**Hand-over note: purchasing office for public technical colleges**

I visited the office that buys workshop equipment for the state's technical colleges and municipal repair shops. Welding instructors are scarce, and small batches of frames and pipe stubs wait for weeks. They want a six-axis collaborative welding arm that stands on the welding table and is taught by hand. The tender is a framework for 1,500 arms a year.

**What it must do**
- Carry 10 kg at 1,400 mm reach. Welding with the torch alone goes on all shift, anywhere in reach.
- Return to a taught point within ±0.1 mm. Every joint turns at 100°/s or more.
- Work beside students without a fence: safety functions to category 3, PL d. It must not sink when power fails.
- Have teaching buttons at the tool and a status light visible from all round.

**What it must fit**
- Tables with 16 mm holes on a 50 mm grid, bolted from below with M10. The foot may cover 320 × 280 mm. The arm's own mounting face must stand at least 70 mm above the table, clear of slag and clamps.
- That face: four M8 bolts and two 8 mm dowels on a 170 mm circle, so that an arm can move to other stands.
- Tool flange ISO 9409-1-50-4-M6.
- The colleges' 350 A MIG torch: 44 mm body, 20 mm hose.
- Their control cabinet: 48 V DC, 30 A (60 A for 2 s), EtherCAT and three stop lines. Mean draw is about 300 W.

**Conditions**
- Spatter, grinding dust and splashes: IP54.
- Two people lift the arm without foot and torch: 50 kg at most.
- College technicians exchange a failed joint within half a day, using hand tools and a tested spare. They want few kinds of spare.

**Price**
Bids are ranked on price. We need a works cost near €8,000 for arm, foot and torch holder, without torch, cabinet and welding source.

**Design reasoning**

**What full reach asks of the joints**

1. **Two load cases.** Welding lasts all shift; lifting 10 kg is occasional. With the arm level, I estimate 183 N m at the shoulder (J2) with the torch alone, and 325 N m with 10 kg on top of it. The elbow (J3) sees at most 137 N m and the wrists 25 N m. These estimates need testing.

2. **Strain-wave reducers.** One arcminute of backlash in a planetary gear moves the wrist 1,400 × 0.00029 = 0.4 mm, four times the ±0.1 mm allowed. Strain-wave gears avoid that backlash. A 19-bit encoder on each output resolves 2π × 1,400 / 2¹⁹ = 0.017 mm at full reach.

**Six joints in three sizes**

3. **Three joint sizes.** J1 and J2 share the large size, J3 is medium, and J4 to J6 are small. One size throughout would mean fewer spares, but a large gear, motor and brake weigh 7.1 kg against 1.0 kg for the small set. Each large set at the wrist would add 6.2 × 9.81 × 1.286 = 78 N m at J2, and there are three.

4. **An offset wrist.** A wrist with three axes through one point is more compact, but needs its own gearing. Offset axes let the three wrist joints share one size of drive and housing.

5. **Cartridges.** Building gears and motors straight into the castings saves parts, but then a college would have to rebuild a joint. Each joint is instead a bench-tested cartridge. A T-shaped housing slides over it and is screwed on from the cap end. The outputs of J1 to J5 are screwed to the seat of a neighbouring link; J6's carries the tool end itself.

| | J1, J2 | J3 | J4–J6 |
|---|---|---|---|
| Motor × ratio × 0.78 | 4 × 120: 374 N m | 1.8 × 120: 168 | 0.5 × 100: 39 |
| Reducer, mean / peak | 281 / 459 | 140 / 217 | 51 / 70 |
| Rating (the lesser) | 281 | 140 | 39 |
| Brake at the joint | 456 | 216 | 70 |
| Speed | 120°/s | 180°/s | 180°/s |

6. **J1 carries the tilt.** I estimate 331 N m at rest and about 460 N m at J2's peak. A crossed roller bearing for 460 N m would leave no margin, so the large reducer is ordered with one for 460 × 1.1 = 506 N m. The medium gear's bearing permits only 130 N m.

**Light links, cheaply made**

7. **Upper arm: one A356-T6 casting.** A stock tube would need a further joint at each end, the lower one carrying J2's torque. The casting includes both flanges and the pads for hose brackets. Its thinnest tube section is 109 mm outside and 100 mm inside. Even J2's full peak would give only 459,000 / 37,100 mm³ = 12 MPa there, against a fatigue strength near 60 MPa.

8. **Forearm: cast bend, stock tube, turned end.** The tube is 89 × 3 mm and 461 mm long. At the bend's 4.5 mm wall, a cast length would weigh 0.5 kg more. The tube thins to 2 mm over the bend's spigot, where J3's peak gives 217,000 / 11,600 mm³ = 19 MPa, or 57 MPa if tripled at the screw holes; 6061-T6 endures about 95 MPa. Both ends are bonded and screwed. At the wrist, an 80 N m twist puts 80,000 / (42 × 7,900) = 0.24 MPa on the bond; structural epoxy bears over 10 MPa.

**A foot that fits the tables**

9. **Plate, block and disc.** Milling the foot from one steel blank of 280 × 240 × 80 mm would start with 42 kg. A 12 mm plate, a 135 mm square block and a 12 mm disc weigh about 17 kg and raise the arm 80 mm. Eight M10 bolts and two 16 mm pins hold the plate. At 460 N m of tilt, one pair of inner bolts 100 mm apart would see 4.6 kN, of an 8.8 bolt's 34 kN proof load.

**Cables inside, welding hose outside**

10. **Looms through the joints.** Power, EtherCAT and stop lines run through hollow output tubes, from board to board. The bores are 18, 15 and 10 mm. Each loom's power and signal plugs pass one after the other: 14.2 mm across corners in the large joints, 9.2 mm in the others. A grommet and a slotted ring grip the loom, so it twists only inside the tube.

11. **The hose stays outside.** At 20 mm it passes none of these bores. Two ties carry it.

12. **Contact without torque sensors.** Six joint torque sensors would strain the price. Two processors on each drive board work out speed and force from separate encoder channels and the phase currents. Either can remove torque and close the brake.

**Tool end**

13. **Torch on a side plate.** The flange has the ISO pattern, two buttons, a 24 V socket and a translucent ring over the lamps. The holder's top edge passes 61 − 35 = 26 mm under the wrist; ISO 13854 asks 25 mm for a finger.

**Making 1,500 a year**

- Base, housings, upper arm and bend: A356 cast with cores, T6, then machined. They need 2° draft, 1.5 mm of stock and filleted corners. Machining from solid would waste most of the metal.
- Caps and orange rings: PC-ABS mouldings with thin walls and draft.
- Root collar: moulded silicone.
- Motor cases, rear plates, carriers, cable tubes, forearm end, tool flange and torch post: turned 6061-T6.
- Output flanges: 42CrMo4 on J1 to J3, 7075-T6 on J4 and J5. J6's is the 7075-T6 tool collar.
- Rotor shafts: 42CrMo4, turned and ground at the bearing and seal seats.
- Foot plate and disc: laser-cut steel, then drilled and reamed. Block: milled.
- Torch holder: laser-cut 10 mm aluminium; its clamp halves are milled.
- Support rings: turned acetal. Light ring: turned polycarbonate.
- Forearm tube: 6061-T6 stock tube with turned ends. Circuit boards: FR4, etched and reflowed.
- Bought: reducers, frameless motors, brakes, encoders, bearings, seals, plugs and torch.

**Assembly and service**

1. Bond stators and rotors; fit shaft, bearings, brake and reducer.
2. Add output flange, cable tube, encoders, carrier, loom and drive board. Test the cartridge.
3. Dowel and screw the foot together, then fit base and inlet. J1's 330 mm service loop lets its plug be fitted with the cartridge beside the base.
4. Build outward from J1, plugging each loom into the neighbouring board. Reach the elbow screws with a long bit through the upper arm, then draw the collar over the root screws.
5. Close each cap once its loom is tied. Set the zeros at the seam marks.
6. Fit holder, torch and hose.

For service, switch off and prop up the links beyond the joint, which its screws hold. Then open the joint's cap and the one where its own loom ends (J1's ends in the base, J6's in the tool end). Cut the ties of both looms and unplug them, remove the housing screws, slide the housing off and unscrew the cartridge. J4's cartridge comes out without breaking the forearm bond.

**Check against the brief**

- **Reach:** met; 700 + 586 + 114 = 1,400 mm from the shoulder axis to J6's axis.
- **10 kg at full reach:** met for occasional lifts; missed as lasting duty, which the brief asks only with the torch. The 325 N m is above J2's 281 N m rating and below its 459 N m peak. With 10 kg for a third of the moving time and the torch alone for the rest, the reducer's mean is ((325³ + 2 × 183³) / 3)^⅓ = 250 N m. The controller counts this time, which shortens gear life, and must keep the mean below 281 N m. J2's shut-in motor needs a test at 325 N m, and J3's at 137 N m, which is only 2% under that joint's 140 N m rating.
- **Welding all shift:** to be tested. J2 has margin: 183 against 281 N m. Shut in, the wrist motors should sustain about 29 N m against 25 N m.
- **±0.1 mm:** to be tested.
- **100°/s:** met for each joint alone, on motor power at rated torque and top speed, gear losses included: 755 of 1,000 W, 564 of 680 W and 157 of 160 W. Together they share the supply's 48 × 30 = 1,440 W.
- **Holding without power:** met at rest, on rated brake torque; the tightest is 456 against 325 N m. In motion it isn't shown: lowering 10 kg at full reach leaves 456 − 325 = 131 N m to stop the arm, so how far it sinks, and a lower J2 speed there, probably under the 100°/s asked, have to be worked out.
- **Category 3, PL d:** to be tested; the two-channel structure is there, but firmware and proof are outstanding. Contact forces with the torch on must be measured before students work beside it.
- **Buttons and status light:** met; two buttons, and eight lamp windows behind a ring that runs all round.
- **Teaching by hand:** to be tested; without torque sensors, gear friction decides the push needed.
- **Foot:** met; 280 × 240 mm of 320 × 280 mm, and 80 mm high for the 70 mm asked.
- **Table, base, flange, torch and cabinet interfaces:** met as drawn; M10 threads on a 50 mm grid, four M8 and two 8 mm dowels on 170 mm, ISO 9409-1-50-4-M6, a 44 mm clamp, and a 48 V, 30 A inlet with EtherCAT and three stop lines. The buyer must still say whether the cabinet has the braking shunt and timed stop relay that the drives rely on.
- **50 kg:** met by estimate, about 40 kg.
- **IP54, 300 W mean draw, half-day exchange:** to be tested.
- **Few kinds of spare:** met only in part. Three joint sizes make five kinds of tested cartridge, because J1's loom ends in the base plug and J6's output is the tool collar. J2's loom runs only about 110 mm past its tube, against J1's 330 mm, so a 220 mm lead from the inlet to a socket for J2's kind of plug would let J1 and J2 share a spare, if the base has room and J1 keeps J2's brake.
- **€8,000:** not costed; quotes for 1,500 a year must be added up before a bid. Three joint sizes, castings, stock tube, moulded caps and current-based force sensing serve it.

Weak spots: J1's bearing has only a tenth in hand at J2's peak, and the supplier must offer its 506 N m at the same size. J3's bearing permits 130 N m of tilt, so the controller holds J1 to 5 rad/s². With 10 kg at full reach, the 137 / 9.81 = 14 kg m beyond the elbow, taken at 1.45 m from J1's axis, then tilts J3's bearing by 14 × 1.45 × 5 = 102 N m. A power cut is missed, and so is any fault or overrun at which J1's drive board closes the brake in motion, because J1's brake ignores that limit: I estimate that its 456 N m stops 54 kg m² of arm, load and rotor at 8.4 rad/s², which puts 14 × 1.45 × 8.4 = 171 N m on J3's bearing. A gentler brake for J1, which J2 couldn't share, or a stronger bearing for J3 has to be worked out. Travel has no hard stops. Past the controller's limit, the second processor on each drive board removes torque, closes the brake and stores the fault until the joint is turned back. From about 100° of J6, the torch's key cable can brush the wrist. Chafed, it could start the arc: with the torch on, J6 turns only 95° each way. Reducer ratings and dimensions must be confirmed with the chosen supplier.

To the buyer: a remedy for J1's braking in a power cut, fault or overrun, J2's lower speed for lowering 10 kg at full reach, and the base lead, aren't yet in the model that follows. The remedy and the lower speed must be in before the arm is released.

design.py (build123d, millimetres) builds the pieces and their assembly, and ends with product, the parts list, where each made piece names the folder of its shop programs. Its other words: bodies: what moves as one, the first standing still; joins: how the copies of a body hold; joints: a tree, each at 0 in the pose drawn; couples: gears, screws, belts and cables; cables: drawn only; order: each copy with the way it comes from, and how far; show: about six seconds of the product at work; stands: false if it is held, hung or bolted down; mounted: what a wall, door or bench holds; yearly: how many are made in a year; spec: the ratings, loads, sizes and flows of such a product; drives: what moves each axis; tools: tool points with their payload; unit: two parts of one bought reducer or screw. Part 1 of 4:

FILE: design.py
"""Six-axis collaborative welding arm, 10 kg at 1400 mm, on its foot and with its MIG torch.

Each joint is a cartridge (output flange, strain-wave gear, frameless motor, brake, two encoders, drive board) that is
screwed to the seat of one link; the T-shaped housing of the next link slides over it and is screwed to it from the cap end.
"""
import math
from collections import namedtuple
from functools import cache

from build123d import *


# ---- Axes and pose
SHOULDER_HEIGHT, UPPER_ARM, FOREARM, WRIST_OFFSET, FLANGE_OFFSET = 180, 700, 586, 159, 106
LEAN, RISE, WRIST_RISE = 15, 16, -2  # upper arm back from upright; forearm and J5 axis above level
BASE_TURN, BLOCK_TURN, PLATE_TURN = -15, 28, 10

# ---- Fits and edges
PILOT_PLAY, SEAT_PLAY, GLUE_PLAY, RUN_PLAY, BEARING_FIT, BUSH_PRESS = 0.04, 0.1, 0.06, 0.1, 0.01, 0.08
GEAR_PLAY, HUB_PLAY, WAVE_PRESS = 0.01, 0.02, 0.02
DOWEL_SLIDE = 1.5  # the slot for the second dowel of a pair is this much longer than wide
LEAD, EDGE = 0.5, 0.3  # lead-in chamfer, broken edge
SEAM, SKIRT_PLAY = 0.6, 0.4  # running gaps between two links: along the axis, and on diameter
STOCK, DRAFT, CAST_FILLET = 1.5, 2, 1.6  # on castings
CORD, GROOVE_WIDTH, GROOVE_DEPTH = 1.5, 2, 1.2  # static O-rings
THIN_CORD, THIN_GROOVE, SEAL_CHAMFER = 1, (1.25, 0.8), 1.35  # static O-rings: in a groove, or in the corner of a seat
SEAM_SEAL, SEAM_SEAL_SEAT, LIP_LEAD = 3, 3.8, 1.5  # lip seal in each seam: its width, its shoulder, and the cone that leads it on
TICK_D, TICK_LENGTH = 1.5, 3  # zero marks at the seams
DRILL_POINT, JIG_POINT = 140, 118
PITCH = {2: 0.4, 2.5: 0.45, 3: 0.5, 4: 0.7, 5: 0.8, 6: 1, 8: 1.25, 10: 1.5, 12: 1, 20: 1, 25: 1.5}  # M12 to M25 are fine threads
CLEARANCE = {2: 2.4, 2.5: 2.9, 3: 3.4, 4: 4.5, 5: 5.5, 6: 6.6, 8: 9, 10: 11}  # ISO 273 medium
HEAD = {2: 3.8, 2.5: 4.5, 3: 5.5, 4: 7, 5: 8.5, 6: 10, 8: 13, 10: 16}  # ISO 4762
KEY = {2: 1.5, 2.5: 2, 3: 2.5, 4: 3, 5: 4, 6: 5, 8: 6, 10: 8}
SUNK_HEAD = 2.24  # ISO 10642, in diameters

# ---- Seats: a recess, a screw circle and a dowel that take a cartridge or an arm
Seat = namedtuple("Seat", "pilot sink thick opening circle count screw dowel phase")
LARGE_SEAT = Seat(142, 5, 11, 112, 128, 12, 5, 6, 0)
MEDIUM_SEAT = Seat(110, 4, 9, 86, 100, 12, 4, 5, 15)
SMALL_SEAT = Seat(84, 3, 7, 64, 75, 10, 3, 4, 0)
ARM_SEAT = Seat(110, 3, 9, 72, 86, 12, 5, 5, 15)

# ---- Harness: the trunk from the inlet to J3, and the fused branch from there to the tool
# A loom is four torsion-rated FEP cables of one diameter, laid two by two: supply, return, a screened 100 ohm star quad (EtherCAT's two pairs), and the three stop lines in a screen of their own
Loom = namedtuple("Loom", "d plug amps peak")
TRUNK = Loom(3.4, (16, 25, 7.5), 30, 60)  # 4 mm2; signals 0.14 mm2
BRANCH = Loom(2.5, (11, 15, 6), 15, 30)  # 1.5 mm2; bus 0.05 mm2, stop lines 0.08 mm2
SLEEVE_WALL, SLEEVE_SQUEEZE, LOOM_GAP = 0.5, 0.3, 0.5
LOOM_TIE, TIE_HEAD, TIE_HOLE, TIE_TO_BEND, TIE_TO_HOLE, TIE_TO_PLUG = (2.5, 0.9), (4.5, 3, 3), 3, 2.5, 3.5, 3.5
GROMMET_LENGTH, GROMMET_RIM, GROMMET_WEB, GROMMET_PRESS, GROMMET_PINCH = 10, 1.5, 0.6, 0.5, 0.2

# ---- The three joint sizes: J1 and J2, J3, J4 to J6
JOINT_SIZES = dict(
    name=("Large", "Medium", "Small"),
    d=(150, 116, 90), front=(88, 72, 60), back=(88, 76, 54), port=(92, 66, 54), blend=(7, 6, 4),
    brim=(2.5, 2, 2), ring_height=(3.5, 3, 2.5), ring_width=(11, 10, 9), cap_circle=(138, 104, 80), cap_screw=(3, 2.5, 2), cap_screw_length=(12, 10, 10),
    wall=(5, 4, 4), cap_wall=(2.5, 2, 1.5), shelf=(7, 7, 6), shelf_screw_length=(16, 14, 12), shelf_dowel_length=(10, 10, 8),
    seat=(LARGE_SEAT, MEDIUM_SEAT, SMALL_SEAT), port_seat=(LARGE_SEAT, ARM_SEAT, SMALL_SEAT),
    z_out=(3, 2, 1), z_rim=(6, 5, 5), flange_screw_length=(20, 16, 14), seam_seal_d=(146, 113, 87),
    tube_d=(21, 18, 13), tube_bearing=("6704", "6703", "6701"), tube_bearing_d=(27, 23, 18), carrier_bore=(95, 73, 51), carrier_d=(101, 78, 56), board_d=(114, 88, 65), board_hole=(33, 25, 18),
    gear_size=(32, 25, 17), ratio=(120, 120, 100), gear_d=(138, 90, 66), cup_d=(82, 62, 44), gear_moment=(506, 130, 50), gear_length=(57, 46, 34), gear_pilot=(88, 68, 48),
    gear_circle=(127, 81, 59), gear_count=(12, 16, 8), stagger=(4.5, 0, 0), gear_screw_length=(50, 40, 30), gear_screw_grip=(9, 7, 5.5),
    output_d=(100, 62, 44), output_hub=(22, 18, 13), output_circle=(76, 42, 30), output_screw=(10, 8, 4), output_screw_length=(20, 16, 12), wave=(14, 11, 8),
    case_d=(118, 92, 68), case_wall=(13, 11, 11), lug=(10, 8, 6), plate=(4, 3.5, 3), rear_circle=(110, 85, 62), rear_screw=(2.5, 2.5, 2), rear_screw_length=(10, 10, 8), carrier_screw_length=(12, 12, 10),
    stator_d=(104, 80, 58), stator_bore=(62, 52, 35), stack=(35, 24, 13), winding=(5.5, 5, 3.5),
    bearing=("6807", "6805", "6804"), bearing_bore=(35, 25, 20), bearing_d=(47, 37, 32), nose=(32, 24, 19), flats=(29, 22, 17), shaft_bore=(24, 19, 14),
    seal_d=(42, 32, 27), tip=(28, 21, 16), tip_seal_d=(35, 29, 24), washer=(0.45, 0.5, 0.41), washer_waves=(4, 3, 3),
    brake_d=(90, 70, 48), brake_length=(16, 16, 12), brake_circle=(80, 62, 42), brake_screw=(4, 3, 2.5), brake_screw_length=(16, 16, 12),
    port_loom=(TRUNK, TRUNK, BRANCH), tube_loom=(TRUNK, BRANCH, BRANCH), motor_plug=((20, 24, 6), (16, 24, 6), (9, 15, 5)), motor_lead=(2.5, 2.2, 1.6), gap_pad=((28, 20), (28, 20), (16, 11)),
    rated=(281, 140, 39), peak=(459, 217, 70), speed=(120, 180, 180), motor_torque=(4, 1.8, 0.5), motor_watts=(1000, 680, 160), motor_plug_amps=(30, 30, 10), brake_torque=(3.8, 1.8, 0.7),
    gear_grams=((2800, 1350, 350), (880, 450, 170), (390, 170, 60)), motor_grams=((1550, 510), (630, 260), (190, 50)), brake_grams=((520, 60), (320, 30), (110, 12)),
)
PORT_STEP = 1  # the side port is this much slimmer than the barrel
RING_EDGE, CAP_PLAY, BOSS_LENGTH = 1.2, 0.5, 13
PRY_NOTCH, PRY_ANGLES = (2.2, 7, 0.6), (-30, 30)  # deep, wide, high, for a 0.5 blade; under the cap's brim, beside the port
BEARING_WIDTH, INNER_RING, SEAL_WIDTH, GEAR_SPIGOT, TUBE_WALL, OUTPUT_SCREWS = 7, 3.8, 4, 3, 1.5, 8
TUBE_BEARING_WIDTH, TUBE_INNER_RING, BEARING_LIP, BEARING_NIP, REAR_SPIGOT = 4, 2.6, 1.5, 0.2, 1.5
WASHER_GAP, WASHER_FREE, WASHER_WALL, WASHER_SLIT, SNAP_RING, SNAP_GROOVE, SNAP_LAND, HUB_FLOAT = 2, 3.8, 3.4, 2, (1.75, 1.2), 0.5, 2, 1
READER, SENSOR, ENCODER_GAP, ENCODER_ROOM, SET_SCREW, READER_SCREW = 1.5, 1.5, 0.5, 9.5, (2, 3), (2, 5)
CARRIER, CARRIER_FOOT, CARRIER_PILOT, CARRIER_WINDOW, BOARD_GAP, PAD_SQUEEZE, SPACER, BOARD, CLIP_HUB = 3.5, 2.5, 1.5, 11, 3.5, 0.5, 6, 1.6, 2
CARRIER_ANGLES, PLATE_SCREW_ANGLES, READER_ANGLES, POST_ANGLES = (60, 180, 300), (25, 145, 265), (0, 120, 240), (62, 175, 286)
BOARD_SCREW_LENGTH, BOARD_PLAY = 8, 0.3
PORT_PLUG_AT, MOTOR_PLUG_AT, TUBE_PLUG_AT, BRAKE_PLUG_AT, ENCODER_PLUG_AT = 0, 90, 150, 215, 265  # degrees round the board
BRAKE_PLUG, ENCODER_PLUG, KEY_PLUG, BRAKE_LEAD, ENCODER_LEAD = (7, 6, 4), (7, 11, 4), (5, 7, 6), 1.2, 0.8  # long, wide, high; lead thickness
WIRES, WIRE_GAP, NOTCH_PLAY = {"motor plug": 3, "brake plug": 2}, 0.1, 2.5  # single wires side by side
BEND_FACTOR = 3.1  # cable bend radius, in diameters


class JointSize:
    """One column of JOINT_SIZES, with its stations along the axis: z = 0 is the seat's rim, +z runs to the cap, +x to the side port."""

    def __init__(self, column):
        vars(self).update({key: row[column] for key, row in JOINT_SIZES.items()})
        self.bore = self.seat.pilot + SKIRT_PLAY
        self.tube_end = self.tube_d - 1
        self.rebate = self.d - 3
        self.rotor_seat = self.bearing_bore + 3.5
        self.seam_land, self.lug_d = self.seat.pilot - 1, self.seat.pilot - 3
        self.shell_d, self.gear_nose, self.tube_bore = self.case_d - 0.4, self.case_d - 2, self.tube_d - 2 * TUBE_WALL
        self.reader_circle, self.post_circle = self.carrier_bore - 6, self.carrier_bore - 3
        self.z_gear = self.z_out + self.gear_length
        self.z_wave = self.z_gear - GEAR_SPIGOT - 1
        self.z_nose = self.z_wave - self.wave - SNAP_RING[1] - SNAP_LAND
        self.z_tip_seal = self.z_nose - 1 - SEAL_WIDTH
        self.z_tip = self.z_tip_seal + 0.5
        self.z_lug = self.z_gear + self.lug
        self.z_shelf = self.z_lug + self.shelf
        self.z_wall = self.z_gear + self.case_wall
        self.z_stack = self.z_wall + 1 + self.winding
        self.z_case = self.z_stack + self.stack + self.winding + 2
        self.z_washer = self.z_wall - BEARING_WIDTH - WASHER_GAP
        self.z_ledge = self.z_case + self.plate
        self.z_plate = self.z_ledge + CARRIER_PILOT
        self.z_bearing = self.z_plate - BEARING_WIDTH
        self.z_flats = self.z_plate + 4.5
        self.z_brake = self.z_plate + self.brake_length
        self.z_tail = self.z_brake + 4
        self.z_reader = self.z_brake + ENCODER_ROOM
        self.z_track = self.z_reader - SENSOR - ENCODER_GAP
        self.z_ceiling = self.z_reader + READER
        self.z_carrier = self.z_ceiling + CARRIER
        self.z_boss = self.z_ceiling + TUBE_BEARING_WIDTH + BEARING_LIP
        self.z_board = self.z_carrier + BOARD_GAP
        self.z_clip = self.z_board - 0.3
        self.z_end = self.front + self.back - self.brim - self.ring_height


LARGE, MEDIUM, SMALL = SIZES = [JointSize(column) for column in range(3)]
JOINTS = {1: LARGE, 2: LARGE, 3: MEDIUM, 4: SMALL, 5: SMALL, 6: SMALL}

# ---- Foot and base
FOOT_PLATE, FOOT_SHIFT, BLOCK_SIDE, BLOCK_HEIGHT = (280, 240, 12), 28, 135, 56
PLATE_CORNER, BLOCK_CORNER = 4, 1  # radii
BLOCK_CIRCLE, BLOCK_SCREW, BLOCK_SCREW_LENGTH, FOOT_DISC = 120, 10, 25, 12
BLOCK_DOWEL, BLOCK_DOWEL_CIRCLE, PLATE_BLIND = (10, 20), 110, 7
TABLE_GRID, TABLE_BOLT, TABLE_PIN = 50, 10, 16  # a system 16 welding table: bolts from below, and two of its locating pins
TABLE_BOLTS, TABLE_PINS = ((1, 0), (0, 1), (-1, 0), (0, -1), (3, 2), (-2, 2), (-2, -2), (3, -2)), ((-1, 2), (2, -2))  # in grid steps
BASE_D, BASE_FOOT, BASE_CIRCLE, BASE_BOLT, BASE_DOWEL, BOLT_POCKET = 190, 14, 170, 8, 8, 16
FOOT_DISC_D = BASE_D - 4
BASE_FLARE = (BASE_D - LARGE.d) / (SHOULDER_HEIGHT - LARGE.front - BASE_FOOT)
BASE_HEIGHT, MOUNT_HEIGHT = SHOULDER_HEIGHT - LARGE.front, FOOT_PLATE[2] + BLOCK_HEIGHT + FOOT_DISC
BASE_ROOM, BASE_BOSS, INLET_BOSS, INLET_WALL, INLET_THREAD, INLET_HEIGHT, INLET_FACE = (168, 140), 26, 70, 10, 25, 42, 82
INLET_BACK, PLUG_THREAD, PLUG_NOSE, PLUG_NUT, PLUG_BODY = 20, 20, (16, 8), (24, 13, 32), (19, 44)  # diameters, and depths behind the inlet's face
SERVICE_LOOP = ((15, -90), 10, (30, 90), (55, 90), 10, (42, 90), (20, 90), 12)  # J1's loom in the base: (radius, turn) and straight runs

# ---- Upper arm, from the shoulder housing's rim
ARM_LENGTH = UPPER_ARM - LARGE.port - MEDIUM.port
ARM_ROOT_D, ARM_WAIST_D, ARM_WAIST_AT, ARM_HEAD_AT = 116, 109, 480, 520
ARM_BORE, ARM_HEAD_FLOOR, ARM_SCREW_SEAT, ARM_SCREW_LENGTH, PAD_BOSS = 100, 11, (97, 3), 20, (42, 9, 10)
PADS, PAD_SIZE, PAD_PITCH, PAD_SCREW = ((121, 59), (401, 57)), (86, 18), 16, 4  # along the arm and out from its axis
PAD_MOUTH = PAD_SCREW + 2 * EDGE  # countersunk
COLLAR_BAND, COLLAR_HEIGHT, COLLAR_STRETCH = 17, 30, 3

# ---- Forearm, from the elbow axis
FOREARM_D, BEND_REACH = 89, 71
BEND_DROP = LARGE.port + LARGE.front - MEDIUM.front - (WRIST_OFFSET - SMALL.front - SMALL.port)
TUBE_LENGTH = FOREARM - BEND_REACH - SMALL.port
FOREARM_WALL, SOCKET_D, BEND_SPIGOT, BEND_NECK, BEND_WALL = 3, 85, 35, 6, 4.5
END_SPIGOT, END_BORE, END_SCREW_LENGTH = 30, SMALL_SEAT.opening, 40
LOCK_SCREW, LOCK_ANGLES, LOCK_AT = 3, (-50, 0, 50), 18  # on the forearm's back
WRIST_SCREW_ANGLES, WRIST_SCREW_ROWS, WRIST_SCREW_LENGTH, WRIST_PIN, WRIST_PIN_HOLE, WRIST_PIN_AT = (-81, -27, 27, 81), (9, 25), 8, (4, 8), 4.05, (54, 17)  # likewise

# ---- Tool end, down from the last seam; the flange is ISO 9409-1-50-4-M6
TOOL_LENGTH = FLANGE_OFFSET - SMALL.front
TOOL_D, TOOL_COLLAR, LIGHT_HEIGHT, TOOL_CIRCLE, TOOL_SCREWS, TOOL_PORT_AT = 80, 9, 8, 70, 8, 26
ISO_SPIGOT, ISO_HEIGHT, ISO_RECESS, ISO_CIRCLE, ISO_SCREW, ISO_DOWEL = 63, 6, 31.5, 50, 6, 6
BUTTON_ANGLES, SOCKET_ANGLE, TOOL_PORT, TOOL_PORT_FACE, SCALLOP = (0, 90), -45, 12, 39, 9
TOOL_NECK, TOOL_SINK, TOOL_ROOM, TOOL_FLOOR, TOOL_SCREW_AT, WINDOW = 76, 1.5, 62, 33, 37.5, 12
TOOL_DOWEL, TOOL_DOWEL_AT, TOOL_PLUG_AT = (3, 8), 30.5, 202.5
TOOL_BOARD_D, TOOL_BOARD_CIRCLE, KEY_PLUG_RADIUS, TOOL_SEAL = 60, 52, 15, (TOOL_D - 2 * THIN_CORD, THIN_CORD)
KEY_LEAD, KEY_LOOP = 1.5, 18  # leads of buttons and socket, and how far their loops run past the axis
SOCKET_WIRE = 1.1  # the socket's supply and return, 0.25 mm2 each in PTFE

# ---- Torch and holder, from the flange face
POST_D, POST_LENGTH, POST_FLANGE, POST_FLAT = 38, 116, 12, 15
POST_SCREWS = (-35, -65, -95)
HOLDER, HOLDER_TOP = 10, 35  # its top edge passes 26 under the wrist, a finger's gap by ISO 13854
HOLDER_OUTLINE = [(-POST_FLAT, -19), (-POST_FLAT, -POST_LENGTH), (-124, -POST_LENGTH), (-134, -136), (-200, -132), (-196, -74), (-166, -66), (-160, HOLDER_TOP), (-72, HOLDER_TOP), (-54, 20), (-50, -19)]
HOLDER_SLOT = (-42, -66, 80, 16)
TORCH_AT, TORCH_TILT = (-166, -104), 4
CLAMP, CLAMP_GAP, CLAMP_HOLES = (66, 54, 27), 1, (54, 40)
SADDLE_HOLES, CLAMP_DOWEL, CLAMP_DOWEL_PITCH, SPIGOT_PLAY = (54, 20), (5, 16), 48, (0.1, 0.3)
TORCH_D, TORCH_TOP, TORCH_NUT, TORCH_NECK, NECK_D, NECK_BEND_AT, NECK_RADIUS, NECK_ANGLE, NECK_END = 44, 36, -80, -117, 16, -285, 100, 25, 19
NOZZLE_D, NOZZLE_LENGTH, HOSE_D, HOSE_SPIGOT_D, HOSE_SPIGOT = 28, 68, 20, 24, 45
FOREARM_TIE_AT, FOREARM_TIE_DROP, ARM_TIE_AT, ARM_TIE_DROP, ARM_TIE_TURN, TIE_BAND = 120, 105, 327, 100, 146, (7.6, 1.6)


def sin(angle):
    return math.sin(math.radians(angle))


def cos(angle):
    return math.cos(math.radians(angle))


def tan(angle):
    return math.tan(math.radians(angle))


def at_angles(circle, angles):
    return [(circle / 2 * cos(a), circle / 2 * sin(a)) for a in angles]


def ring(circle, count, phase=0):
    return at_angles(circle, [phase + 360 * k / count for k in range(count)])


def level(z, up=1):
    """A face square to the axis, looking up or down."""
    return Plane((0, 0, z), x_dir=(1, 0, 0), z_dir=(0, 0, up))


def radial(radius, angle, z):
    """A face that looks away from the axis."""
    return Plane((radius * cos(angle), radius * sin(angle), z), x_dir=(0, 0, 1), z_dir=(cos(angle), sin(angle), 0))


def corners(profile):
    """(radius, z) round a half section that is given as (diameter, z) or (diameter, z, chamfer)."""
    points, out = [Vector(p[0] / 2, p[1]) for p in profile], []
    for k, (given, point) in enumerate(zip(profile, points)):
        neighbours = (points[k - 1], points[(k + 1) % len(points)])
        out += [point + (n - point).normalized() * given[2] for n in neighbours] if len(given) > 2 else [point]
    return [(round(p.X, 4), round(p.Y, 4)) for p in out]


def turned(profile, mode=Mode.ADD, on=Plane.XY, rounds=()):
    """Revolves a half section about the z axis of a plane. rounds: (diameter, z, radius) of its rounded corners."""
    with BuildSketch(Plane(on.origin, x_dir=on.x_dir, z_dir=-on.y_dir)) as section:
        Polygon(*corners(profile), align=None)
        for d, z, radius in rounds:
            fillet(section.vertices().sort_by_distance((d / 2, z, 0))[0], radius)
    revolve(section.sketch, Axis(on.origin, on.z_dir), mode=mode)


def sleeve(inner, outer, z0, z1, mode=Mode.ADD, on=Plane.XY):
    turned([(inner, z0), (outer, z0), (outer, z1), (inner, z1)], mode, on)


# kind: drill, ream, pin (reamed to the bottom, in a jig), slot (for a dowel, pointing to the face's origin), tap, spot (flat bottom), sink (countersunk clearance for a screw of size d) or tick
Holes = namedtuple("Holes", "name kind d face spots depth through", defaults=[False])


def drilled_depth(h):
    """How deep the drill's full diameter goes."""
    return h.depth if h.through else h.depth + {"tap": 1.5 * PITCH.get(h.d, 0) + 0.2, "ream": 0.8}.get(h.kind, 0)


def drill_size(h):
    return round({"tap": h.d - PITCH.get(h.d, 0), "ream": h.d - 0.2, "pin": h.d - 0.2, "sink": CLEARANCE.get(h.d)}.get(h.kind, h.d), 2)


def dowel_pair(name, d, face, spots, depth):
    """A reamed hole locates the piece and a slot clocks it, so that the dowels' distance needn't be close."""
    return [Holes(f"{name} dowel", "ream", d, face, spots[:1], depth), Holes(f"{name} dowel slot", "slot", d, face, spots[1:], depth)]


def slotted(h):
    with BuildSketch(h.face) as slots:
        for x, y in h.spots:
            with Locations((x, y)):
                SlotCenterToCenter(DOWEL_SLIDE, h.d, rotation=math.degrees(math.atan2(y, x)))
    extrude(slots.sketch, h.depth, dir=-h.face.z_dir, mode=Mode.SUBTRACT)


def drilled(holes):
    """Cuts groups of holes."""
    for h in holes:
        if h.kind == "slot":
            slotted(h)
            continue
        d, deep = drill_size(h), drilled_depth(h)
        mouth = SUNK_HEAD * h.d if h.kind == "sink" else h.d
        profile = [(0, 0), (mouth, 0)]
        profile += [(d, (d - mouth) / 2), (d, -deep)] if h.kind == "sink" else [(h.d, -h.depth)]
        profile += [(d, -h.depth), (d, -deep)] if deep > h.depth else []
        point = 0 if h.through or h.kind in ("spot", "tick") else d / 2 / tan((JIG_POINT if h.kind == "pin" else DRILL_POINT) / 2)
        with BuildPart(mode=Mode.PRIVATE) as hole:
            turned(profile + [(0, -deep - point)])
        with Locations(h.face), Locations(*h.spots):
            add(hole.part, mode=Mode.SUBTRACT)


def notched_bore(d, flats, z0, z1):
    """A bore with two flats, which takes the rotor shaft."""
    with BuildSketch(level(z0)) as bore:
        Circle(d / 2)
        Rectangle(d + 1, flats, mode=Mode.INTERSECT)
    extrude(bore.sketch, z1 - z0, mode=Mode.SUBTRACT)


def edge_notches(notches, z0, z1):
    """Round-ended notches (angle, radius of the end's centre, width) that run out through the rim."""
    with BuildSketch(level(z0)) as slots:
        for angle, radius, width in notches:
            with Locations(*at_angles(2 * radius + 20, [angle])):
                SlotCenterToCenter(20, width, rotation=angle)
    extrude(slots.sketch, z1 - z0, mode=Mode.SUBTRACT)


# ---- Seats
def screw_spots(seat):
    return ring(seat.circle, seat.count, seat.phase)


def dowel_spot(seat, up=1):
    return at_angles(seat.circle, [up * (seat.phase + 180 / seat.count)])


def seat_recess(seat):
    return [(0, 0), (seat.pilot + 2 * LEAD, 0), (seat.pilot, -LEAD), (seat.pilot, -seat.sink), (0, -seat.sink)]


def seat_holes(seat, rim):
    floor = rim.offset(-seat.sink)
    return [Holes("seat screws", "tap", seat.screw, floor, screw_spots(seat), seat.thick + 2.5, True), Holes("seat dowel", "ream", seat.dowel, floor, dowel_spot(seat), seat.dowel)]


def ticks(d, face, angles):
    return Holes("zero marks", "tick", TICK_D, face, at_angles(d + 0.4, angles), TICK_LENGTH)


def cast_end(inner, outer, z, way=1, draft=DRAFT):
    """Outer and inner corner of an end face as cast, with stock and draft."""
    return [(outer, z + way * STOCK), (inner, z + way * (STOCK + (outer - inner) / 2 * tan(draft)))]


# ---- Housings
def port_rim(s):
    return radial(s.port, 0, s.front)


@cache
def housing_outside(s):
    with BuildPart() as body:
        turned(cast_end(0, s.d, SEAM, -1)[::-1] + cast_end(0, s.d, s.z_end), on=Plane.XY.rotated((0, 0, 180)))
        turned([(0, -s.port), (s.d - PORT_STEP, -s.port)] + cast_end(0, s.d - PORT_STEP, 0), on=port_rim(s))
        fillet(body.edges().filter_by(GeomType.BSPLINE), s.blend)
    return body.part


@cache
def housing_room(s, beyond=6):
    """The hollow as cast: barrel and port, less the shelf that the cartridge is screwed to and the cap's bosses."""
    inner, seat = s.d - 2 * s.wall, s.port_seat
    with BuildPart() as room:
        sleeve(0, inner, -beyond, s.z_end + beyond, on=Plane.XY.rotated((0, 0, 180)))
        back = -seat.sink - seat.thick
        turned([(0, -s.port), (inner - PORT_STEP, -s.port), (inner - PORT_STEP, back), (seat.opening, back), (seat.opening, beyond), (0, beyond)],
               on=port_rim(s), rounds=[(inner - PORT_STEP, back, CAST_FILLET)])
        bore, root, z0, z1 = s.case_d - 2 * STOCK, inner + 0.2, s.z_lug - 1, s.z_shelf + 1
        turned([(bore, z0), (root, z0), (root, z0 - 2), (s.d - 1, z0 - 2), (s.d - 1, z1 + 2), (root, z1 + 2), (root, z1), (bore, z1)], Mode.SUBTRACT, rounds=[(root, z, CAST_FILLET) for z in (z0, z1)])
        with BuildSketch(level(s.z_end - BOSS_LENGTH)):
            with PolarLocations(s.cap_circle / 2 + 3, 4, 45):
                SlotCenterToCenter(6, s.cap_screw + 4)
        extrude(amount=BOSS_LENGTH + beyond, mode=Mode.SUBTRACT)
    return room.part


def housing_bore(s):
    return [(0, SEAM), (s.seam_seal_d + 2 * EDGE, SEAM), (s.seam_seal_d, SEAM + EDGE), (s.seam_seal_d, SEAM_SEAL_SEAT), (s.bore, SEAM_SEAL_SEAT),
            (s.bore, s.z_lug), (s.case_d, s.z_lug, LEAD), (s.case_d, s.z_shelf + 2), (0, s.z_shelf + 2)]


def shelf_spots(s, up=1):
    """The first takes the dowel, the others screws."""
    return ring(s.seat.circle, s.seat.count, -up * s.stagger)


def housing_holes(s):
    screw = s.seat.screw
    return [Holes("shelf screws", "drill", CLEARANCE[screw], level(s.z_lug, -1), shelf_spots(s, -1)[1:], s.shelf, True),
            Holes("shelf dowel", "ream", s.seat.dowel, level(s.z_lug, -1), shelf_spots(s, -1)[:1], s.shelf_dowel_length - s.seat.dowel + 0.3),
            Holes("shelf screw seats", "spot", HEAD[screw] + 0.5, level(s.z_shelf + 2.5), shelf_spots(s)[1:], 2.5),
            Holes("cap screw seals", "spot", s.cap_screw + 2 * THIN_GROOVE[0], level(s.z_end - GROOVE_WIDTH), ring(s.cap_circle, 4, 45), THIN_GROOVE[1]),
            Holes("cap screws", "tap", s.cap_screw, level(s.z_end - GROOVE_WIDTH - THIN_GROOVE[1]), ring(s.cap_circle, 4, 45), 7),
            ticks(s.d, level(SEAM, -1), (90, 180)), ticks(s.d - PORT_STEP, port_rim(s), (0, 90)), *seat_holes(s.port_seat, port_rim(s))]


def housing(s):
    with BuildPart() as part:
        add(housing_outside(s))
        add(housing_room(s), mode=Mode.SUBTRACT)
        for face in (level(SEAM, -1), level(s.z_end), port_rim(s)):
            split(bisect_by=face, keep=Keep.BOTTOM)
        turned(housing_bore(s), Mode.SUBTRACT)
        turned(seat_recess(s.port_seat), Mode.SUBTRACT, port_rim(s))
        turned([(0, 0), (s.rebate + 2 * EDGE, 0), (s.rebate, -EDGE), (s.rebate, -GROOVE_WIDTH), (0, -GROOVE_WIDTH)], Mode.SUBTRACT, level(s.z_end))  # rebate for the cap's O-ring
        drilled(housing_holes(s))
    return part.part


def pry_notches(s):
    with BuildPart() as notches:
        with BuildSketch(), Locations(*[Rot(0, 0, angle) * Pos(s.d / 2, 0) for angle in PRY_ANGLES]):
            Rectangle(2 * PRY_NOTCH[0], PRY_NOTCH[1])
        extrude(amount=PRY_NOTCH[2], taper=DRAFT)
    return notches.part


def cap(s):
    """z = 0 lies on the housing's end; a lip squeezes the O-ring outward, four feet seat on the housing's bosses, and a blade in the notches pries it off."""
    crown, top = s.d - 2 * s.ring_width - CAP_PLAY, s.brim + s.ring_height
    hollow, lip = crown - 2 * s.brim - 0.4, s.rebate - 2 * GROOVE_DEPTH
    with BuildPart() as part:
        turned([(0, top), (crown - 0.2, top, EDGE), (crown, s.brim), (s.d - 0.1, s.brim), (s.d, 0), (lip, 0), (lip, -GROOVE_WIDTH, EDGE),
                (lip - 3, -GROOVE_WIDTH), (lip - 3.2, 0), (crown - 2 * s.brim, 0), (hollow, top - s.cap_wall), (0, top - s.cap_wall)], rounds=[(hollow, top - s.cap_wall, 0.6)])
        with BuildSketch():
            with PolarLocations(s.cap_circle / 2 + 3, 4, 45):
                SlotCenterToCenter(6, s.cap_screw + 4)
            Circle(lip / 2, mode=Mode.INTERSECT)
        extrude(amount=-GROOVE_WIDTH)
        with PolarLocations(s.cap_circle / 2, 4, 45):
            Hole(s.cap_screw / 2 + 0.1)
        add(pry_notches(s), mode=Mode.SUBTRACT)
    return part.part


def cap_ring(s):
    """Bevelled ring that presses the cap's brim down; its screws' heads sit in pockets."""
    inner = s.d - 2 * s.ring_width
    with BuildPart() as part:
        turned([(inner + 0.1, 0), (s.d - 0.1, 0), (s.d - 0.2, RING_EDGE), (inner + 5, s.ring_height), (inner, s.ring_height)])
        with Locations((0, 0, s.ring_height)), PolarLocations(s.cap_circle / 2, 4, 45):
            CounterBoreHole(s.cap_screw / 2 + 0.1, s.cap_screw + 0.1, s.ring_height - RING_EDGE + 0.2)
    return part.part


# ---- Cartridge: made pieces
def flange_back(s):
    """Land for the seam seal's lip, pilot for the gear's output ring, and the tube's seat."""
    return [(s.seam_land, -RUN_PLAY), (s.seam_land, s.z_rim - LIP_LEAD), (s.seam_land - 1, s.z_rim), (s.output_d, s.z_rim, EDGE),
            (s.output_d, s.z_out), (s.tube_end, s.z_out, EDGE), (s.tube_end, -s.seat.sink, EDGE)]


def output_flange_profile(s):
    return [(s.seat.pilot - SEAT_PLAY, -s.seat.sink, SEAL_CHAMFER), (s.seat.pilot - SEAT_PLAY, -RUN_PLAY)] + flange_back(s)


def output_holes(s):
    return Holes("gear output screws", "drill", CLEARANCE[s.output_screw], level(-s.seat.sink, -1), ring(s.output_circle, OUTPUT_SCREWS, 22.5), s.seat.sink + s.z_out, True)


def spigot_holes(seat, face, thick, reamed="ream"):
    """Screw holes through a flange that goes into a seat, and a blind hole that shuts the dowel in."""
    return [Holes("flange screws", "drill", CLEARANCE[seat.screw], face, screw_spots(seat), thick, True), Holes("flange dowel", reamed, seat.dowel, face, dowel_spot(seat, -1), seat.dowel + EDGE)]


def output_flange_holes(s):
    return [output_holes(s), *spigot_holes(s.seat, level(-s.seat.sink, -1), s.seat.sink + s.z_rim)]


def output_flange(s):
    with BuildPart() as part:
        turned(output_flange_profile(s))
        drilled(output_flange_holes(s))
    return part.part


def cable_tube_profile(s):
    bore, z0, z1 = s.tube_bore, -s.seat.sink, s.z_ceiling + TUBE_BEARING_WIDTH
    foot, journal, shoulder = s.tube_end - PILOT_PLAY, s.tube_end - BEARING_FIT, s.z_tail + 1
    return [(bore, z0, EDGE), (foot, z0, EDGE), (foot, s.z_out), (s.tube_d, s.z_out), (s.tube_d, shoulder), (journal, shoulder), (journal, z1, EDGE), (bore, z1, EDGE)]


def cable_tube(s):
    """Turns with the output: it shields the harness from the rotor shaft and carries the output encoder's ring."""
    with BuildPart() as part:
        turned(cable_tube_profile(s))
    return part.part


def motor_case_profile(s):
    nose, pilot, flange = s.z_gear - GEAR_SPIGOT, s.case_d - SEAT_PLAY, s.lug_d
    stator, bearing, lip = s.stator_d + GLUE_PLAY, s.bearing_d + BEARING_FIT, s.seal_d - 1
    return [(s.seal_d, nose, LEAD), (s.gear_pilot - GEAR_PLAY, nose, LEAD), (s.gear_pilot - GEAR_PLAY, s.z_gear), (flange, s.z_gear, LEAD), (flange, s.z_lug, LEAD),
            (pilot, s.z_lug), (pilot, s.z_shelf + 1), (s.shell_d, s.z_shelf + 2), (s.shell_d, s.z_case, EDGE), (stator, s.z_case, EDGE), (stator, s.z_stack),
            (s.stator_d - 2, s.z_stack), (s.stator_d - 2, s.z_wall), (bearing, s.z_wall, LEAD), (bearing, s.z_washer), (lip, s.z_washer),
            (lip, nose + SEAL_WIDTH), (s.seal_d, nose + SEAL_WIDTH)]


def driver_notches(s):
    """Ways for the driver to the output flange's screws."""
    return [((k + 0.5) * 360 / s.seat.count, s.seat.circle / 2 + 1, HEAD[s.seat.screw] + 2.5) for k in range(s.seat.count)]


def gear_spots(s, up=1):
    """The large gear's screws share the motor case's lugs with the shelf screws."""
    return ring(s.gear_circle, s.gear_count, up * s.stagger)


def rear_spots(s):
    return at_angles(s.rear_circle, PLATE_SCREW_ANGLES)


def carrier_spots(s):
    return at_angles(s.rear_circle, CARRIER_ANGLES)


def motor_case_holes(s):
    front = level(s.z_gear, -1)
    return [Holes("gear screws", "tap", s.seat.screw, front, gear_spots(s, -1), s.gear_screw_grip + 1.5 * PITCH[s.seat.screw], s.gear_circle > s.case_d),
            Holes("shelf screws", "tap", s.seat.screw, front, shelf_spots(s, -1)[1:], s.lug, True),
            Holes("shelf dowel", "ream", s.seat.dowel, level(s.z_lug), shelf_spots(s)[:1], s.seat.dowel),
            Holes("rear plate and carrier screws", "tap", s.rear_screw, level(s.z_case), rear_spots(s) + carrier_spots(s), s.rear_screw_length - s.plate + 1)]


def motor_case(s):
    with BuildPart() as part:
        turned(motor_case_profile(s))
        edge_notches(driver_notches(s), s.z_gear, s.z_lug)
        drilled(motor_case_holes(s))
    return part.part


def shaft_journals(s):
    """(diameter, from, to) of what is ground: the tip seal's land, the nose for wave generator and lip seal, and both bearing seats."""
    nose, seat, front = s.nose + WAVE_PRESS, s.bearing_bore + BEARING_FIT, s.z_wall - BEARING_WIDTH + EDGE
    return [(s.tip, s.z_tip, s.z_nose), (nose, s.z_nose, front - (s.bearing_bore - s.nose) / 2), (seat, front, s.z_wall), (seat, s.z_bearing, s.z_plate + SNAP_RING[1] + 1.5)]


def snap_groove(s):
    return s.bearing_bore - 2 * SNAP_GROOVE, s.z_plate, s.z_plate + SNAP_RING[1] + PILOT_PLAY


def nose_groove(s):
    return s.nose - 2 * SNAP_GROOVE, s.z_nose + SNAP_LAND - PILOT_PLAY, s.z_wave - s.wave


def rotor_shaft_profile(s, grinding=0):
    (tip, z0, z1), (nose, _, z2), (seat, z3, _), (_, _, z4) = [(d + grinding, *span) for d, *span in shaft_journals(s)]
    rotor, collar, tail = s.rotor_seat - GLUE_PLAY, s.rotor_seat + 3.5, s.nose - PILOT_PLAY
    return [(s.shaft_bore, z0, EDGE), (tip, z0, LEAD + grinding / 2), (tip, z1), (nose, z1, LEAD + grinding / 2), (nose, z2 + grinding / 2),
            (seat, z3 + grinding / 2), (seat, s.z_wall), (rotor, s.z_wall), (rotor, s.z_wall + 1),
            (collar, s.z_wall + 1, EDGE), (collar, s.z_stack, EDGE), (rotor, s.z_stack), (rotor, s.z_bearing, EDGE), (seat, s.z_bearing), (seat, z4 - grinding / 2),
            (tail, z4 + (s.bearing_bore - s.nose) / 2), (tail, s.z_tail, LEAD), (s.shaft_bore, s.z_tail, EDGE)]


def shaft_flats(s):
    """From the tip to the shoulder: for the wave generator, and for brake hub and encoder ring."""
    return [(s.z_tip, s.z_wave), (s.z_tail, s.z_flats)]


def rotor_shaft(s):
    """The wave generator and the rear bearing each lie between a shoulder and a circlip, which take the gear's thrust both ways; the front bearing floats on the wave washer."""
    with BuildPart() as part:
        turned(rotor_shaft_profile(s))
        for root, z0, z1 in (nose_groove(s), snap_groove(s)):
            sleeve(root, s.rotor_seat, z0, z1, Mode.SUBTRACT)
        for tip, shoulder in shaft_flats(s):
            with Locations((0, 0, (tip + shoulder) / 2)), GridLocations(0, s.flats - PILOT_PLAY + 4, 1, 2):
                Box(s.nose, 4, abs(tip - shoulder), mode=Mode.SUBTRACT)
    return part.part


def rear_spigot(s):
    return s.stator_d + GLUE_PLAY - HUB_PLAY


def rear_plate_profile(s):
    """The bearing's outer ring stands proud by the nip, more than its width and the seat's depth scatter, so that the brake always clamps it against the lip.
    The brake's three screws span that gap and spring the plate: on all sizes they are tightened in turn to 0.5 N m only, with thread locker."""
    bearing, hub, spigot, pilot = s.bearing_d + BEARING_FIT, s.bearing_d + 4, rear_spigot(s), s.carrier_bore - PILOT_PLAY
    lip, z0, z1 = s.bearing_d - 4, s.z_bearing - BEARING_LIP, s.z_plate - BEARING_NIP
    return [(lip, z0, EDGE), (hub, z0, EDGE), (hub, s.z_case - REAR_SPIGOT), (spigot, s.z_case - REAR_SPIGOT, EDGE), (spigot, s.z_case), (s.shell_d, s.z_case),
            (s.shell_d, s.z_ledge, EDGE), (pilot, s.z_ledge), (pilot, z1, EDGE), (bearing, z1, EDGE), (bearing, s.z_bearing), (lip, s.z_bearing)]


def lead_notch(s):
    return [(MOTOR_PLUG_AT, s.stator_d / 2 - 3, WIRES["motor plug"] * s.motor_lead + NOTCH_PLAY)]


def rear_plate_holes(s):
    return [Holes("plate and carrier screws", "drill", CLEARANCE[s.rear_screw], level(s.z_ledge), rear_spots(s) + carrier_spots(s), s.plate, True),
            Holes("brake screws", "tap", s.brake_screw, level(s.z_plate - BEARING_NIP), ring(s.brake_circle, 3), s.z_plate - BEARING_NIP - s.z_case + REAR_SPIGOT, True)]


def rear_plate(s):
    with BuildPart() as part:
        turned(rear_plate_profile(s))
        edge_notches(lead_notch(s), s.z_bearing, s.z_plate)
        drilled(rear_plate_holes(s))
    return part.part


Plug = namedtuple("Plug", "angle size back way lead rise")  # back: the radius at which its lead leaves, outward (way 1) or inward; rise: where the lead runs along the axis


def loom_bend(loom):
    """The radius of a loom's middle line, at which its inner cables keep theirs."""
    return (BEND_FACTOR + 0.5) * loom.d


def sleeve_side(loom):
    return 2 * (loom.d + SLEEVE_WALL)


def looms(s):
    return {"port plug": s.port_loom, "tube plug": s.tube_loom}


def plugs(s):
    edge, beside = s.shell_d / 2 - 2, s.case_d / 2 + s.port_loom.d + LOOM_GAP
    own = {"motor plug": (MOTOR_PLUG_AT, s.motor_plug, s.motor_lead), "brake plug": (BRAKE_PLUG_AT, BRAKE_PLUG, BRAKE_LEAD), "encoder plug": (ENCODER_PLUG_AT, ENCODER_PLUG, ENCODER_LEAD)}
    return {"port plug": Plug(PORT_PLUG_AT, s.port_loom.plug, beside - loom_bend(s.port_loom) - TIE_TO_BEND - TIE_TO_PLUG, 1, sleeve_side(s.port_loom), beside),
            **{name: Plug(angle, size, edge - max(BEND_FACTOR * lead, 5), 1, lead, edge + LOOM_GAP) for name, (angle, size, lead) in own.items()},
            "tube plug": Plug(TUBE_PLUG_AT, s.tube_loom.plug, s.board_hole / 2 + TIE_TO_HOLE + TIE_TO_PLUG, -1, sleeve_side(s.tube_loom), 0)}


def board_notches(s):
    """Where the leads pass the board's edge; the loom's notch reaches to the end of its bend."""
    found = []
    for name, p in plugs(s).items():
        width = WIRES.get(name, 1) * p.lead + NOTCH_PLAY
        if p.way > 0:
            found.append((p.angle, p.rise - loom_bend(s.port_loom) + width / 2 if name == "port plug" else s.shell_d / 2 - 1, width))
    return found


def tie_spots(p):
    """Two holes in the board, either side of the loom behind its plug."""
    radius, across = p.back + p.way * TIE_TO_PLUG, (p.lead - SLEEVE_SQUEEZE + LOOM_TIE[1]) / 2
    return [tuple(Vector(radius, side * across).rotate(Axis.Z, p.angle))[:2] for side in (1, -1)]


def drive_carrier_profile(s):
    seat, boss, lip, foot = s.tube_bearing_d - BEARING_FIT, s.tube_bearing_d + 4, s.tube_bearing_d - 2, s.z_ledge + CARRIER_FOOT
    return [(s.carrier_bore, s.z_ledge, EDGE), (s.shell_d, s.z_ledge, EDGE), (s.shell_d, foot, LEAD + EDGE), (s.carrier_d, foot), (s.carrier_d, s.z_carrier, LEAD), (boss, s.z_carrier), (boss, s.z_boss, EDGE),
            (lip, s.z_boss, EDGE), (lip, s.z_boss - BEARING_LIP), (seat, s.z_boss - BEARING_LIP), (seat, s.z_ceiling, EDGE), (s.carrier_bore, s.z_ceiling)]


def carrier_windows(s):
    """For the leads of motor, brake and encoders, and for the rear plate's screws."""
    return [(angle, s.carrier_bore / 2 - 1, CARRIER_WINDOW) for angle in sorted({MOTOR_PLUG_AT, BRAKE_PLUG_AT, ENCODER_PLUG_AT, *PLATE_SCREW_ANGLES})]


def reader_spots(s):
    return at_angles(s.reader_circle, READER_ANGLES)


def post_spots(s):
    return at_angles(s.post_circle, POST_ANGLES)


def drive_carrier_holes(s):
    return [Holes("carrier screws", "drill", s.rear_screw + 0.2, level(s.z_ledge, -1), carrier_spots(s), CARRIER_FOOT, True),
            Holes("board screws", "tap", s.rear_screw, level(s.z_carrier), post_spots(s), CARRIER, True),
            Holes("reader screws", "tap", READER_SCREW[0], level(s.z_carrier), reader_spots(s), CARRIER, True)]


def drive_carrier(s):
    """A hat over brake and encoders: it centres the cable tube's bearing and the read head on the rear plate, and leads the bridge's heat down to it."""
    with BuildPart() as part:
        turned(drive_carrier_profile(s))
        edge_notches(carrier_windows(s), s.z_ledge, s.z_ceiling)
        drilled(drive_carrier_holes(s))
    return part.part


def plug_middle(p):
    return p.back - p.way * p.size[0] / 2


def power_pins(p, poles):
    """(outward, across, hole) from a socket's middle: supply and return in one half of a harness socket, or the three phases."""
    width = p.size[1]
    hole = 2 if width > 20 else 1.4
    return [(0, (width + 1) / 4 + side * (width - 1) / 8, hole) for side in (-1, 1)] if poles == 2 else [(0, side * width / 3, hole) for side in (1, 0, -1)]


def drive_board(s):
    """Centred by the support ring's hub, on short posts; it clears the housing's shelf, so that the carrier's chamfered foot leads the cartridge in."""
    with BuildPart() as part:
        sleeve(s.board_hole, s.board_d, 0, BOARD)
        edge_notches(board_notches(s), 0, BOARD)
        with Locations(*post_spots(s)):
            Hole(s.rear_screw / 2 + 0.1)
        with Locations(*[spot for name in looms(s) for spot in tie_spots(plugs(s)[name])]):
            Hole(TIE_HOLE / 2)
        for name, poles in (("tube plug", 2), ("port plug", 2), ("motor plug", 3)):
            p = plugs(s)[name]
            for outward, across, hole in power_pins(p, poles):
                with Locations(Rot(0, 0, p.angle)), Locations((plug_middle(p) + outward, across)):
                    Hole(hole / 2)
    return part.part


def support_ring_profile(s):
    spigot, collar, hub, z0, z1 = s.tube_bearing_d - 2 + BUSH_PRESS, s.board_hole + 1.5, s.board_hole - BOARD_PLAY, s.z_boss - BEARING_LIP + 0.2, s.z_clip + CLIP_HUB
    return [(0, z0), (spigot, z0, EDGE), (spigot, s.z_boss), (collar, s.z_boss), (collar, s.z_clip), (hub, s.z_clip), (hub, z1), (0, z1)]


def harness_slot(s):
    return [(TUBE_PLUG_AT, -1, sleeve_side(s.tube_loom) - SLEEVE_SQUEEZE)]


def support_ring(s):
    """Slips sideways onto the threaded harness and is shut in under the board; its slot pinches two flats of the loom's square sleeve, which cannot turn in it."""
    with BuildPart() as part:
        turned(support_ring_profile(s))
        edge_notches(harness_slot(s), s.z_ceiling, s.z_clip + CLIP_HUB)
    return part.part


# ---- Cartridge: bought pieces
def raceway(s, d):
    """The V of the crossed roller bearing."""
    z, v = (s.z_rim + 0.5 + s.z_out + s.output_hub) / 2, s.output_hub / 4
    return [(d, z - v), (d + 2 * v, z), (d, z + v)]


def gear_ring(s):
    """Circular spline with the outer ring of the crossed roller bearing. The large one reaches out over the output flange's screws, and has ways for their driver."""
    race, bore, hub = s.output_d - PILOT_PLAY + RUN_PLAY, s.cup_d - PILOT_PLAY + RUN_PLAY, s.z_out + s.output_hub + 0.5
    z0, z1, over = s.z_rim + 0.5, s.z_gear - GEAR_SPIGOT - 0.3, s.z_rim + s.seat.screw + 1
    with BuildPart() as part:
        turned([(race, z0), *raceway(s, race), (race, hub), (bore + 3, hub), (bore + 3, s.z_wave - s.wave), (bore, s.z_wave - s.wave),
                (bore, z1), (s.gear_pilot, z1), (s.gear_pilot, s.z_gear, LEAD), (s.gear_d, s.z_gear, EDGE), (s.gear_d, z0, EDGE)])
        if s.gear_d > s.gear_nose:
            sleeve(s.gear_nose, s.d, z0, over, Mode.SUBTRACT)
            edge_notches(driver_notches(s), z0, s.z_gear)
        drilled([Holes("screws", "drill", CLEARANCE[s.seat.screw], level(z0, -1), gear_spots(s, -1), s.gear_length, True),
                 Holes("heads", "spot", HEAD[s.seat.screw] + 0.5, level(z0, -1), gear_spots(s, -1), s.z_gear + s.gear_screw_grip - s.gear_screw_length - z0)])
    return part.part


def gear_output_holes(s):
    return Holes("output screws", "tap", s.output_screw, level(s.z_out, -1), output_holes(s).spots, s.output_hub * 3 / 4)

def flexspline(s):
    """Cup with the inner ring of the crossed roller bearing, and a boss for the tip seal."""
    d, cup, hub, boss, top = s.output_d - PILOT_PLAY, s.cup_d - PILOT_PLAY, s.z_out + s.output_hub, s.tip_seal_d + 3, s.z_tip_seal + SEAL_WIDTH
    with BuildPart() as part:
        turned([(s.tip + 1, s.z_out), (d, s.z_out, LEAD), *raceway(s, d), (d, hub - EDGE), (cup, hub), (cup, s.z_wave), (s.cup_d - 1.2, s.z_wave), (s.cup_d - 1.2, hub),
                (boss, hub), (boss, top), (s.tip_seal_d, top, EDGE), (s.tip_seal_d, s.z_tip_seal), (s.tip + 1, s.z_tip_seal)])
        drilled([gear_output_holes(s)])
    return part.part


def wave_generator(s):
    d, z0 = s.cup_d - 1.2 - RUN_PLAY, s.z_wave - s.wave
    with BuildPart() as part:
        turned([(0, z0), (d, z0, LEAD), (d, s.z_wave, LEAD), (0, s.z_wave)])
        for z in (z0, s.z_wave - 1):
            sleeve(d * 0.8, d - 3, z, z + 1, Mode.SUBTRACT)  # between the rings of its flexible bearing
        notched_bore(s.nose, s.flats, z0, s.z_wave)
    return part.part


def stator(s):
    """Twelve teeth with their coils; the end turns are potted."""
    z0, z1 = s.z_stack, s.z_stack + s.stack
    with BuildPart() as part:
        turned([(s.stator_bore, z0), (s.stator_d, z0, LEAD), (s.stator_d, z1), (s.stator_bore, z1)])
        with Locations((0, 0, (z0 + z1) / 2)), PolarLocations(s.stator_bore / 2, 12):
            Box(2, 2, s.stack, mode=Mode.SUBTRACT)
        turned([(s.stator_bore + 3, z0 - s.winding, 1), (s.stator_d - 3, z0 - s.winding, 1), (s.stator_d - 3, z1 + s.winding), (s.stator_bore + 3, z1 + s.winding, 1)])
    return part.part


def rotor(s):
    """Steel yoke with ten magnets."""
    with BuildPart() as part:
        turned([(s.rotor_seat, s.z_stack, LEAD), (s.stator_bore - 1, s.z_stack), (s.stator_bore - 1, s.z_stack + s.stack), (s.rotor_seat, s.z_stack + s.stack)])
        with Locations((0, 0, s.z_stack + s.stack / 2)), PolarLocations(s.stator_bore / 2, 10):
            Box(5, 1.5, s.stack, mode=Mode.SUBTRACT)
    return part.part


def ball_track(d, width):
    return [(d, 0), (d, width / 2 - 1), (d - 1, width / 2), (d, width / 2 + 1), (d, width)]


def inner_ring(bore, track, width):
    with BuildPart() as part:
        turned([(bore, 0, EDGE), *ball_track(track, width), (bore, width, EDGE)])
    return part.part


def outer_ring(d, track, width):
    with BuildPart() as part:
        turned([(d, 0, EDGE), (d, width, EDGE), *ball_track(track + RUN_PLAY, width)[::-1]])
    return part.part


def snap_ring(groove):
    root, z, _ = groove
    with BuildPart() as part:
        sleeve(root, root + 2 * SNAP_RING[0], z, z + SNAP_RING[1])
        with Locations((root / 2, 0, z)):
            Box(6, 2, 4, mode=Mode.SUBTRACT)
    return part.part


def wave_washer(s):
    """A split ring. Squeezed from its free height into its gap, it presses with 100 N; its waves are straight folds"""
    wave = [(s.bearing_d / 2 * -cos(180 * k / s.washer_waves), 0.05 + (WASHER_GAP - 0.1) * (k % 2)) for k in range(s.washer_waves + 1)]
    with BuildPart() as part:
        with BuildSketch(Plane.XZ):
            Polygon(*[(x, z - s.washer / 2) for x, z in wave], *[(x, z + s.washer / 2) for x, z in wave[::-1]], align=None)
        extrude(amount=s.bearing_d, both=True)
        sleeve(s.bearing_d - RUN_PLAY - 2 * WASHER_WALL, s.bearing_d - RUN_PLAY, -1, WASHER_FREE, Mode.INTERSECT)
        with Locations((-s.bearing_d / 2, 0, WASHER_GAP / 2)):
            Box(s.bearing_d, WASHER_SLIT, WASHER_FREE, mode=Mode.SUBTRACT)
    return part.part


def lip_seal(shaft, d):
    """Its open side, at z = 0, faces the grease."""
    with BuildPart() as part:
        turned([(d, 0), (d, SEAL_WIDTH, LEAD), (shaft + 1, SEAL_WIDTH), (shaft - 0.3, 1.2), (shaft + 1, 0.4), (shaft + 3, 0.4), (shaft + 3, SEAL_WIDTH - 1.2),
                (d - 2.4, SEAL_WIDTH - 1.2), (d - 2.4, 0)])
    return part.part


def seam_seal(s):
    """It stands in the housing; its thin, greased lip points to the seam and runs on the output flange's hard land."""
    d, land, z0, z1 = s.seam_seal_d, s.seam_land, SEAM_SEAL_SEAT - SEAM_SEAL, SEAM_SEAL_SEAT
    with BuildPart() as part:
        turned([(d, z0), (d, z1, EDGE), (land + 1, z1), (land - 0.4, z0 + 1), (land + 0.5, z0 + 0.7), (land + 1.7, z1 - 0.8), (d - 1.6, z1 - 0.8), (d - 1.6, z0)])
    return part.part


def brake_screw_seat(s):
    return s.z_case - 1 + s.brake_screw_length


def brake_body(s):
    """Magnet, springs, armature and pressure plate; the magnet's back is the rear bearing's cover."""
    bore, slot = s.bearing_bore + 5, s.brake_circle - 7
    with BuildPart() as part:
        turned([(bore, s.z_plate), (s.brake_d, s.z_plate, EDGE), (s.brake_d, s.z_brake, EDGE), (bore, s.z_brake)])
        sleeve(0, slot, s.z_brake - 3.5 - RUN_PLAY, s.z_brake - 1.5 + RUN_PLAY, Mode.SUBTRACT)
        with Locations((0, 0, s.z_brake)), PolarLocations(s.brake_circle / 2, 3):
            CounterBoreHole(CLEARANCE[s.brake_screw] / 2, HEAD[s.brake_screw] / 2 + 0.2, s.z_brake - brake_screw_seat(s))
    return part.part


def brake_disc(s):
    """Its hub floats on the shaft's flats, so that both faces grip."""
    with BuildPart() as part:
        sleeve(0, s.nose + 4, s.z_flats + HUB_FLOAT, s.z_brake - 0.5)
        sleeve(0, s.brake_circle - 8, s.z_brake - 3.5, s.z_brake - 1.5)
        notched_bore(s.nose, s.flats, s.z_plate, s.z_brake)
    return part.part


def motor_ring_screws(s):
    """The top face of the set screw, whose tip bears on a flat."""
    return [radial((s.flats - PILOT_PLAY) / 2 + SET_SCREW[1], 90, s.z_tail - 1.5)]


def output_ring_screws(s):
    return [radial((s.tube_end - BEARING_FIT) / 2 + SET_SCREW[1], angle, s.z_track + 1.5) for angle in (0, 90)]


def motor_ring(s):
    z, hub = s.z_brake + 1, s.z_tail + 0.5
    with BuildPart() as part:
        turned([(s.shaft_bore, z), (s.nose + 20, z), (s.nose + 20, s.z_track), (s.nose + 10, s.z_track), (s.nose + 10, hub), (s.shaft_bore, hub)])
        notched_bore(s.nose, s.flats, z, s.z_tail)
        for face in motor_ring_screws(s):
            sleeve(0, SET_SCREW[0], -SET_SCREW[1] - 1, 10, Mode.SUBTRACT, face)
    return part.part


def output_ring(s):
    z, hub, top = s.z_tail + 1, s.tube_end + 2 * SET_SCREW[1], s.z_ceiling - 0.5
    with BuildPart() as part:
        turned([(s.tube_end, z, EDGE / 2), (s.nose + 8, z), (s.nose + 8, s.z_track), (hub, s.z_track), (hub, top), (s.tube_end, top)])
        for face in output_ring_screws(s):
            sleeve(0, SET_SCREW[0], -SET_SCREW[1] - 1, 1, Mode.SUBTRACT, face)
    return part.part


def encoder_reader(s):
    """A board with one sensor over the motor's ring, and two opposite ones over the output's, whose mean cancels run-out; each ring's sensors have their own data lines."""
    with BuildPart() as part:
        sleeve(s.tube_end + 2 * SET_SCREW[1] + 1.5, s.carrier_bore - SEAT_PLAY, 0, READER)
        with Locations(*reader_spots(s)):
            Hole(READER_SCREW[0] / 2 + 0.1)
        with BuildSketch(), Locations(*ring(s.nose + 15, 1), *ring(s.nose + 4, 2, 90)):
            Rectangle(3, 3)
        extrude(amount=-SENSOR)
    return part.part


def gap_pad(s):
    """Soft and insulating; it beds the six MOSFETs and the copper round them on the carrier."""
    with BuildPart() as part:
        with BuildSketch():
            with Locations((0, plug_middle(plugs(s)["motor plug"]))):
                RectangleRounded(*s.gap_pad, 1)
            Circle(s.carrier_d / 2 - LEAD, mode=Mode.INTERSECT)
        extrude(amount=BOARD_GAP + PAD_SQUEEZE)
    return part.part


@cache
def plug(size):
    """The lead leaves at x = 0, toward +x. The soldered socket and the keyed plug that pulls out of it are one piece"""
    length, width, height = size
    with BuildPart() as part:
        Box(length, width, height, align=(Align.MAX, Align.CENTER, Align.MIN))
        with Locations((0, 0, height)), GridLocations(0, width, 1, 2):
            Box(length, width * 0.7, 1.6, mode=Mode.SUBTRACT)  # leaves the plug's key and latch
    return part.part


@cache
def twin_plug(size):
    """One socket with a power plug and a signal plug side by side; each of them passes through the cable tube."""
    length, width, height = size
    with BuildPart() as part:
        with GridLocations(0, (width + 1) / 2, 1, 2):
            add(plug((length, (width - 1) / 2, height)))
        with Locations((-length, 0)):
            Box(length / 2, width, height, align=(Align.MIN, Align.CENTER, Align.MIN))
    return part.part


def loom_sleeve(loom, p):
    """Shrunk and bonded onto the four cables behind the plug, it makes their bend one stiff elbow, and keeps them off the board's edge and the tube's mouth. Placed like its plug."""
    side, radius = sleeve_side(loom), loom_bend(loom)
    bend = abs(p.rise - p.back) - radius
    with BuildPart() as part:
        with BuildSketch(Plane.YZ.offset(bend)) as section, Locations((0, side / 2)):
            RectangleRounded(side, side, loom.d / 2 + SLEEVE_WALL)
            RectangleRounded(2 * loom.d, 2 * loom.d, loom.d / 2, mode=Mode.SUBTRACT)
        revolve(section.sketch, Axis((bend, 0, side / 2 - radius), (0, 1, 0)), 90)
        extrude(section.sketch, TIE_TO_PLUG - LOOM_TIE[0] - bend)
    return part.part


@cache
def loom_tie(loom):
    """Threaded through the board on the bench, and drawn tight round the sleeve once the plug is in; it takes the loom's pull. Placed like its plug."""
    (width, thick), side = LOOM_TIE, sleeve_side(loom) - SLEEVE_SQUEEZE
    high = BOARD + side + SLEEVE_SQUEEZE / 2
    with BuildPart() as part:
        for grow, mode in ((thick, Mode.ADD), (0, Mode.SUBTRACT)):
            with BuildSketch(Plane.YZ.offset(TIE_TO_PLUG)) as loop:
                with Locations((0, high / 2 - BOARD)):
                    Rectangle(side + 2 * grow, high + 2 * grow)
                for end, radius in ((0, EDGE), (-1, (side - loom.d) / 2)):
                    fillet(loop.vertices().group_by(Axis.Y)[end], radius + grow)
            extrude(amount=width / 2, both=True, mode=mode)
        with Locations((TIE_TO_PLUG, (side + thick + TIE_HEAD[1]) / 2, side / 2)):
            Box(*TIE_HEAD)
    return part.part
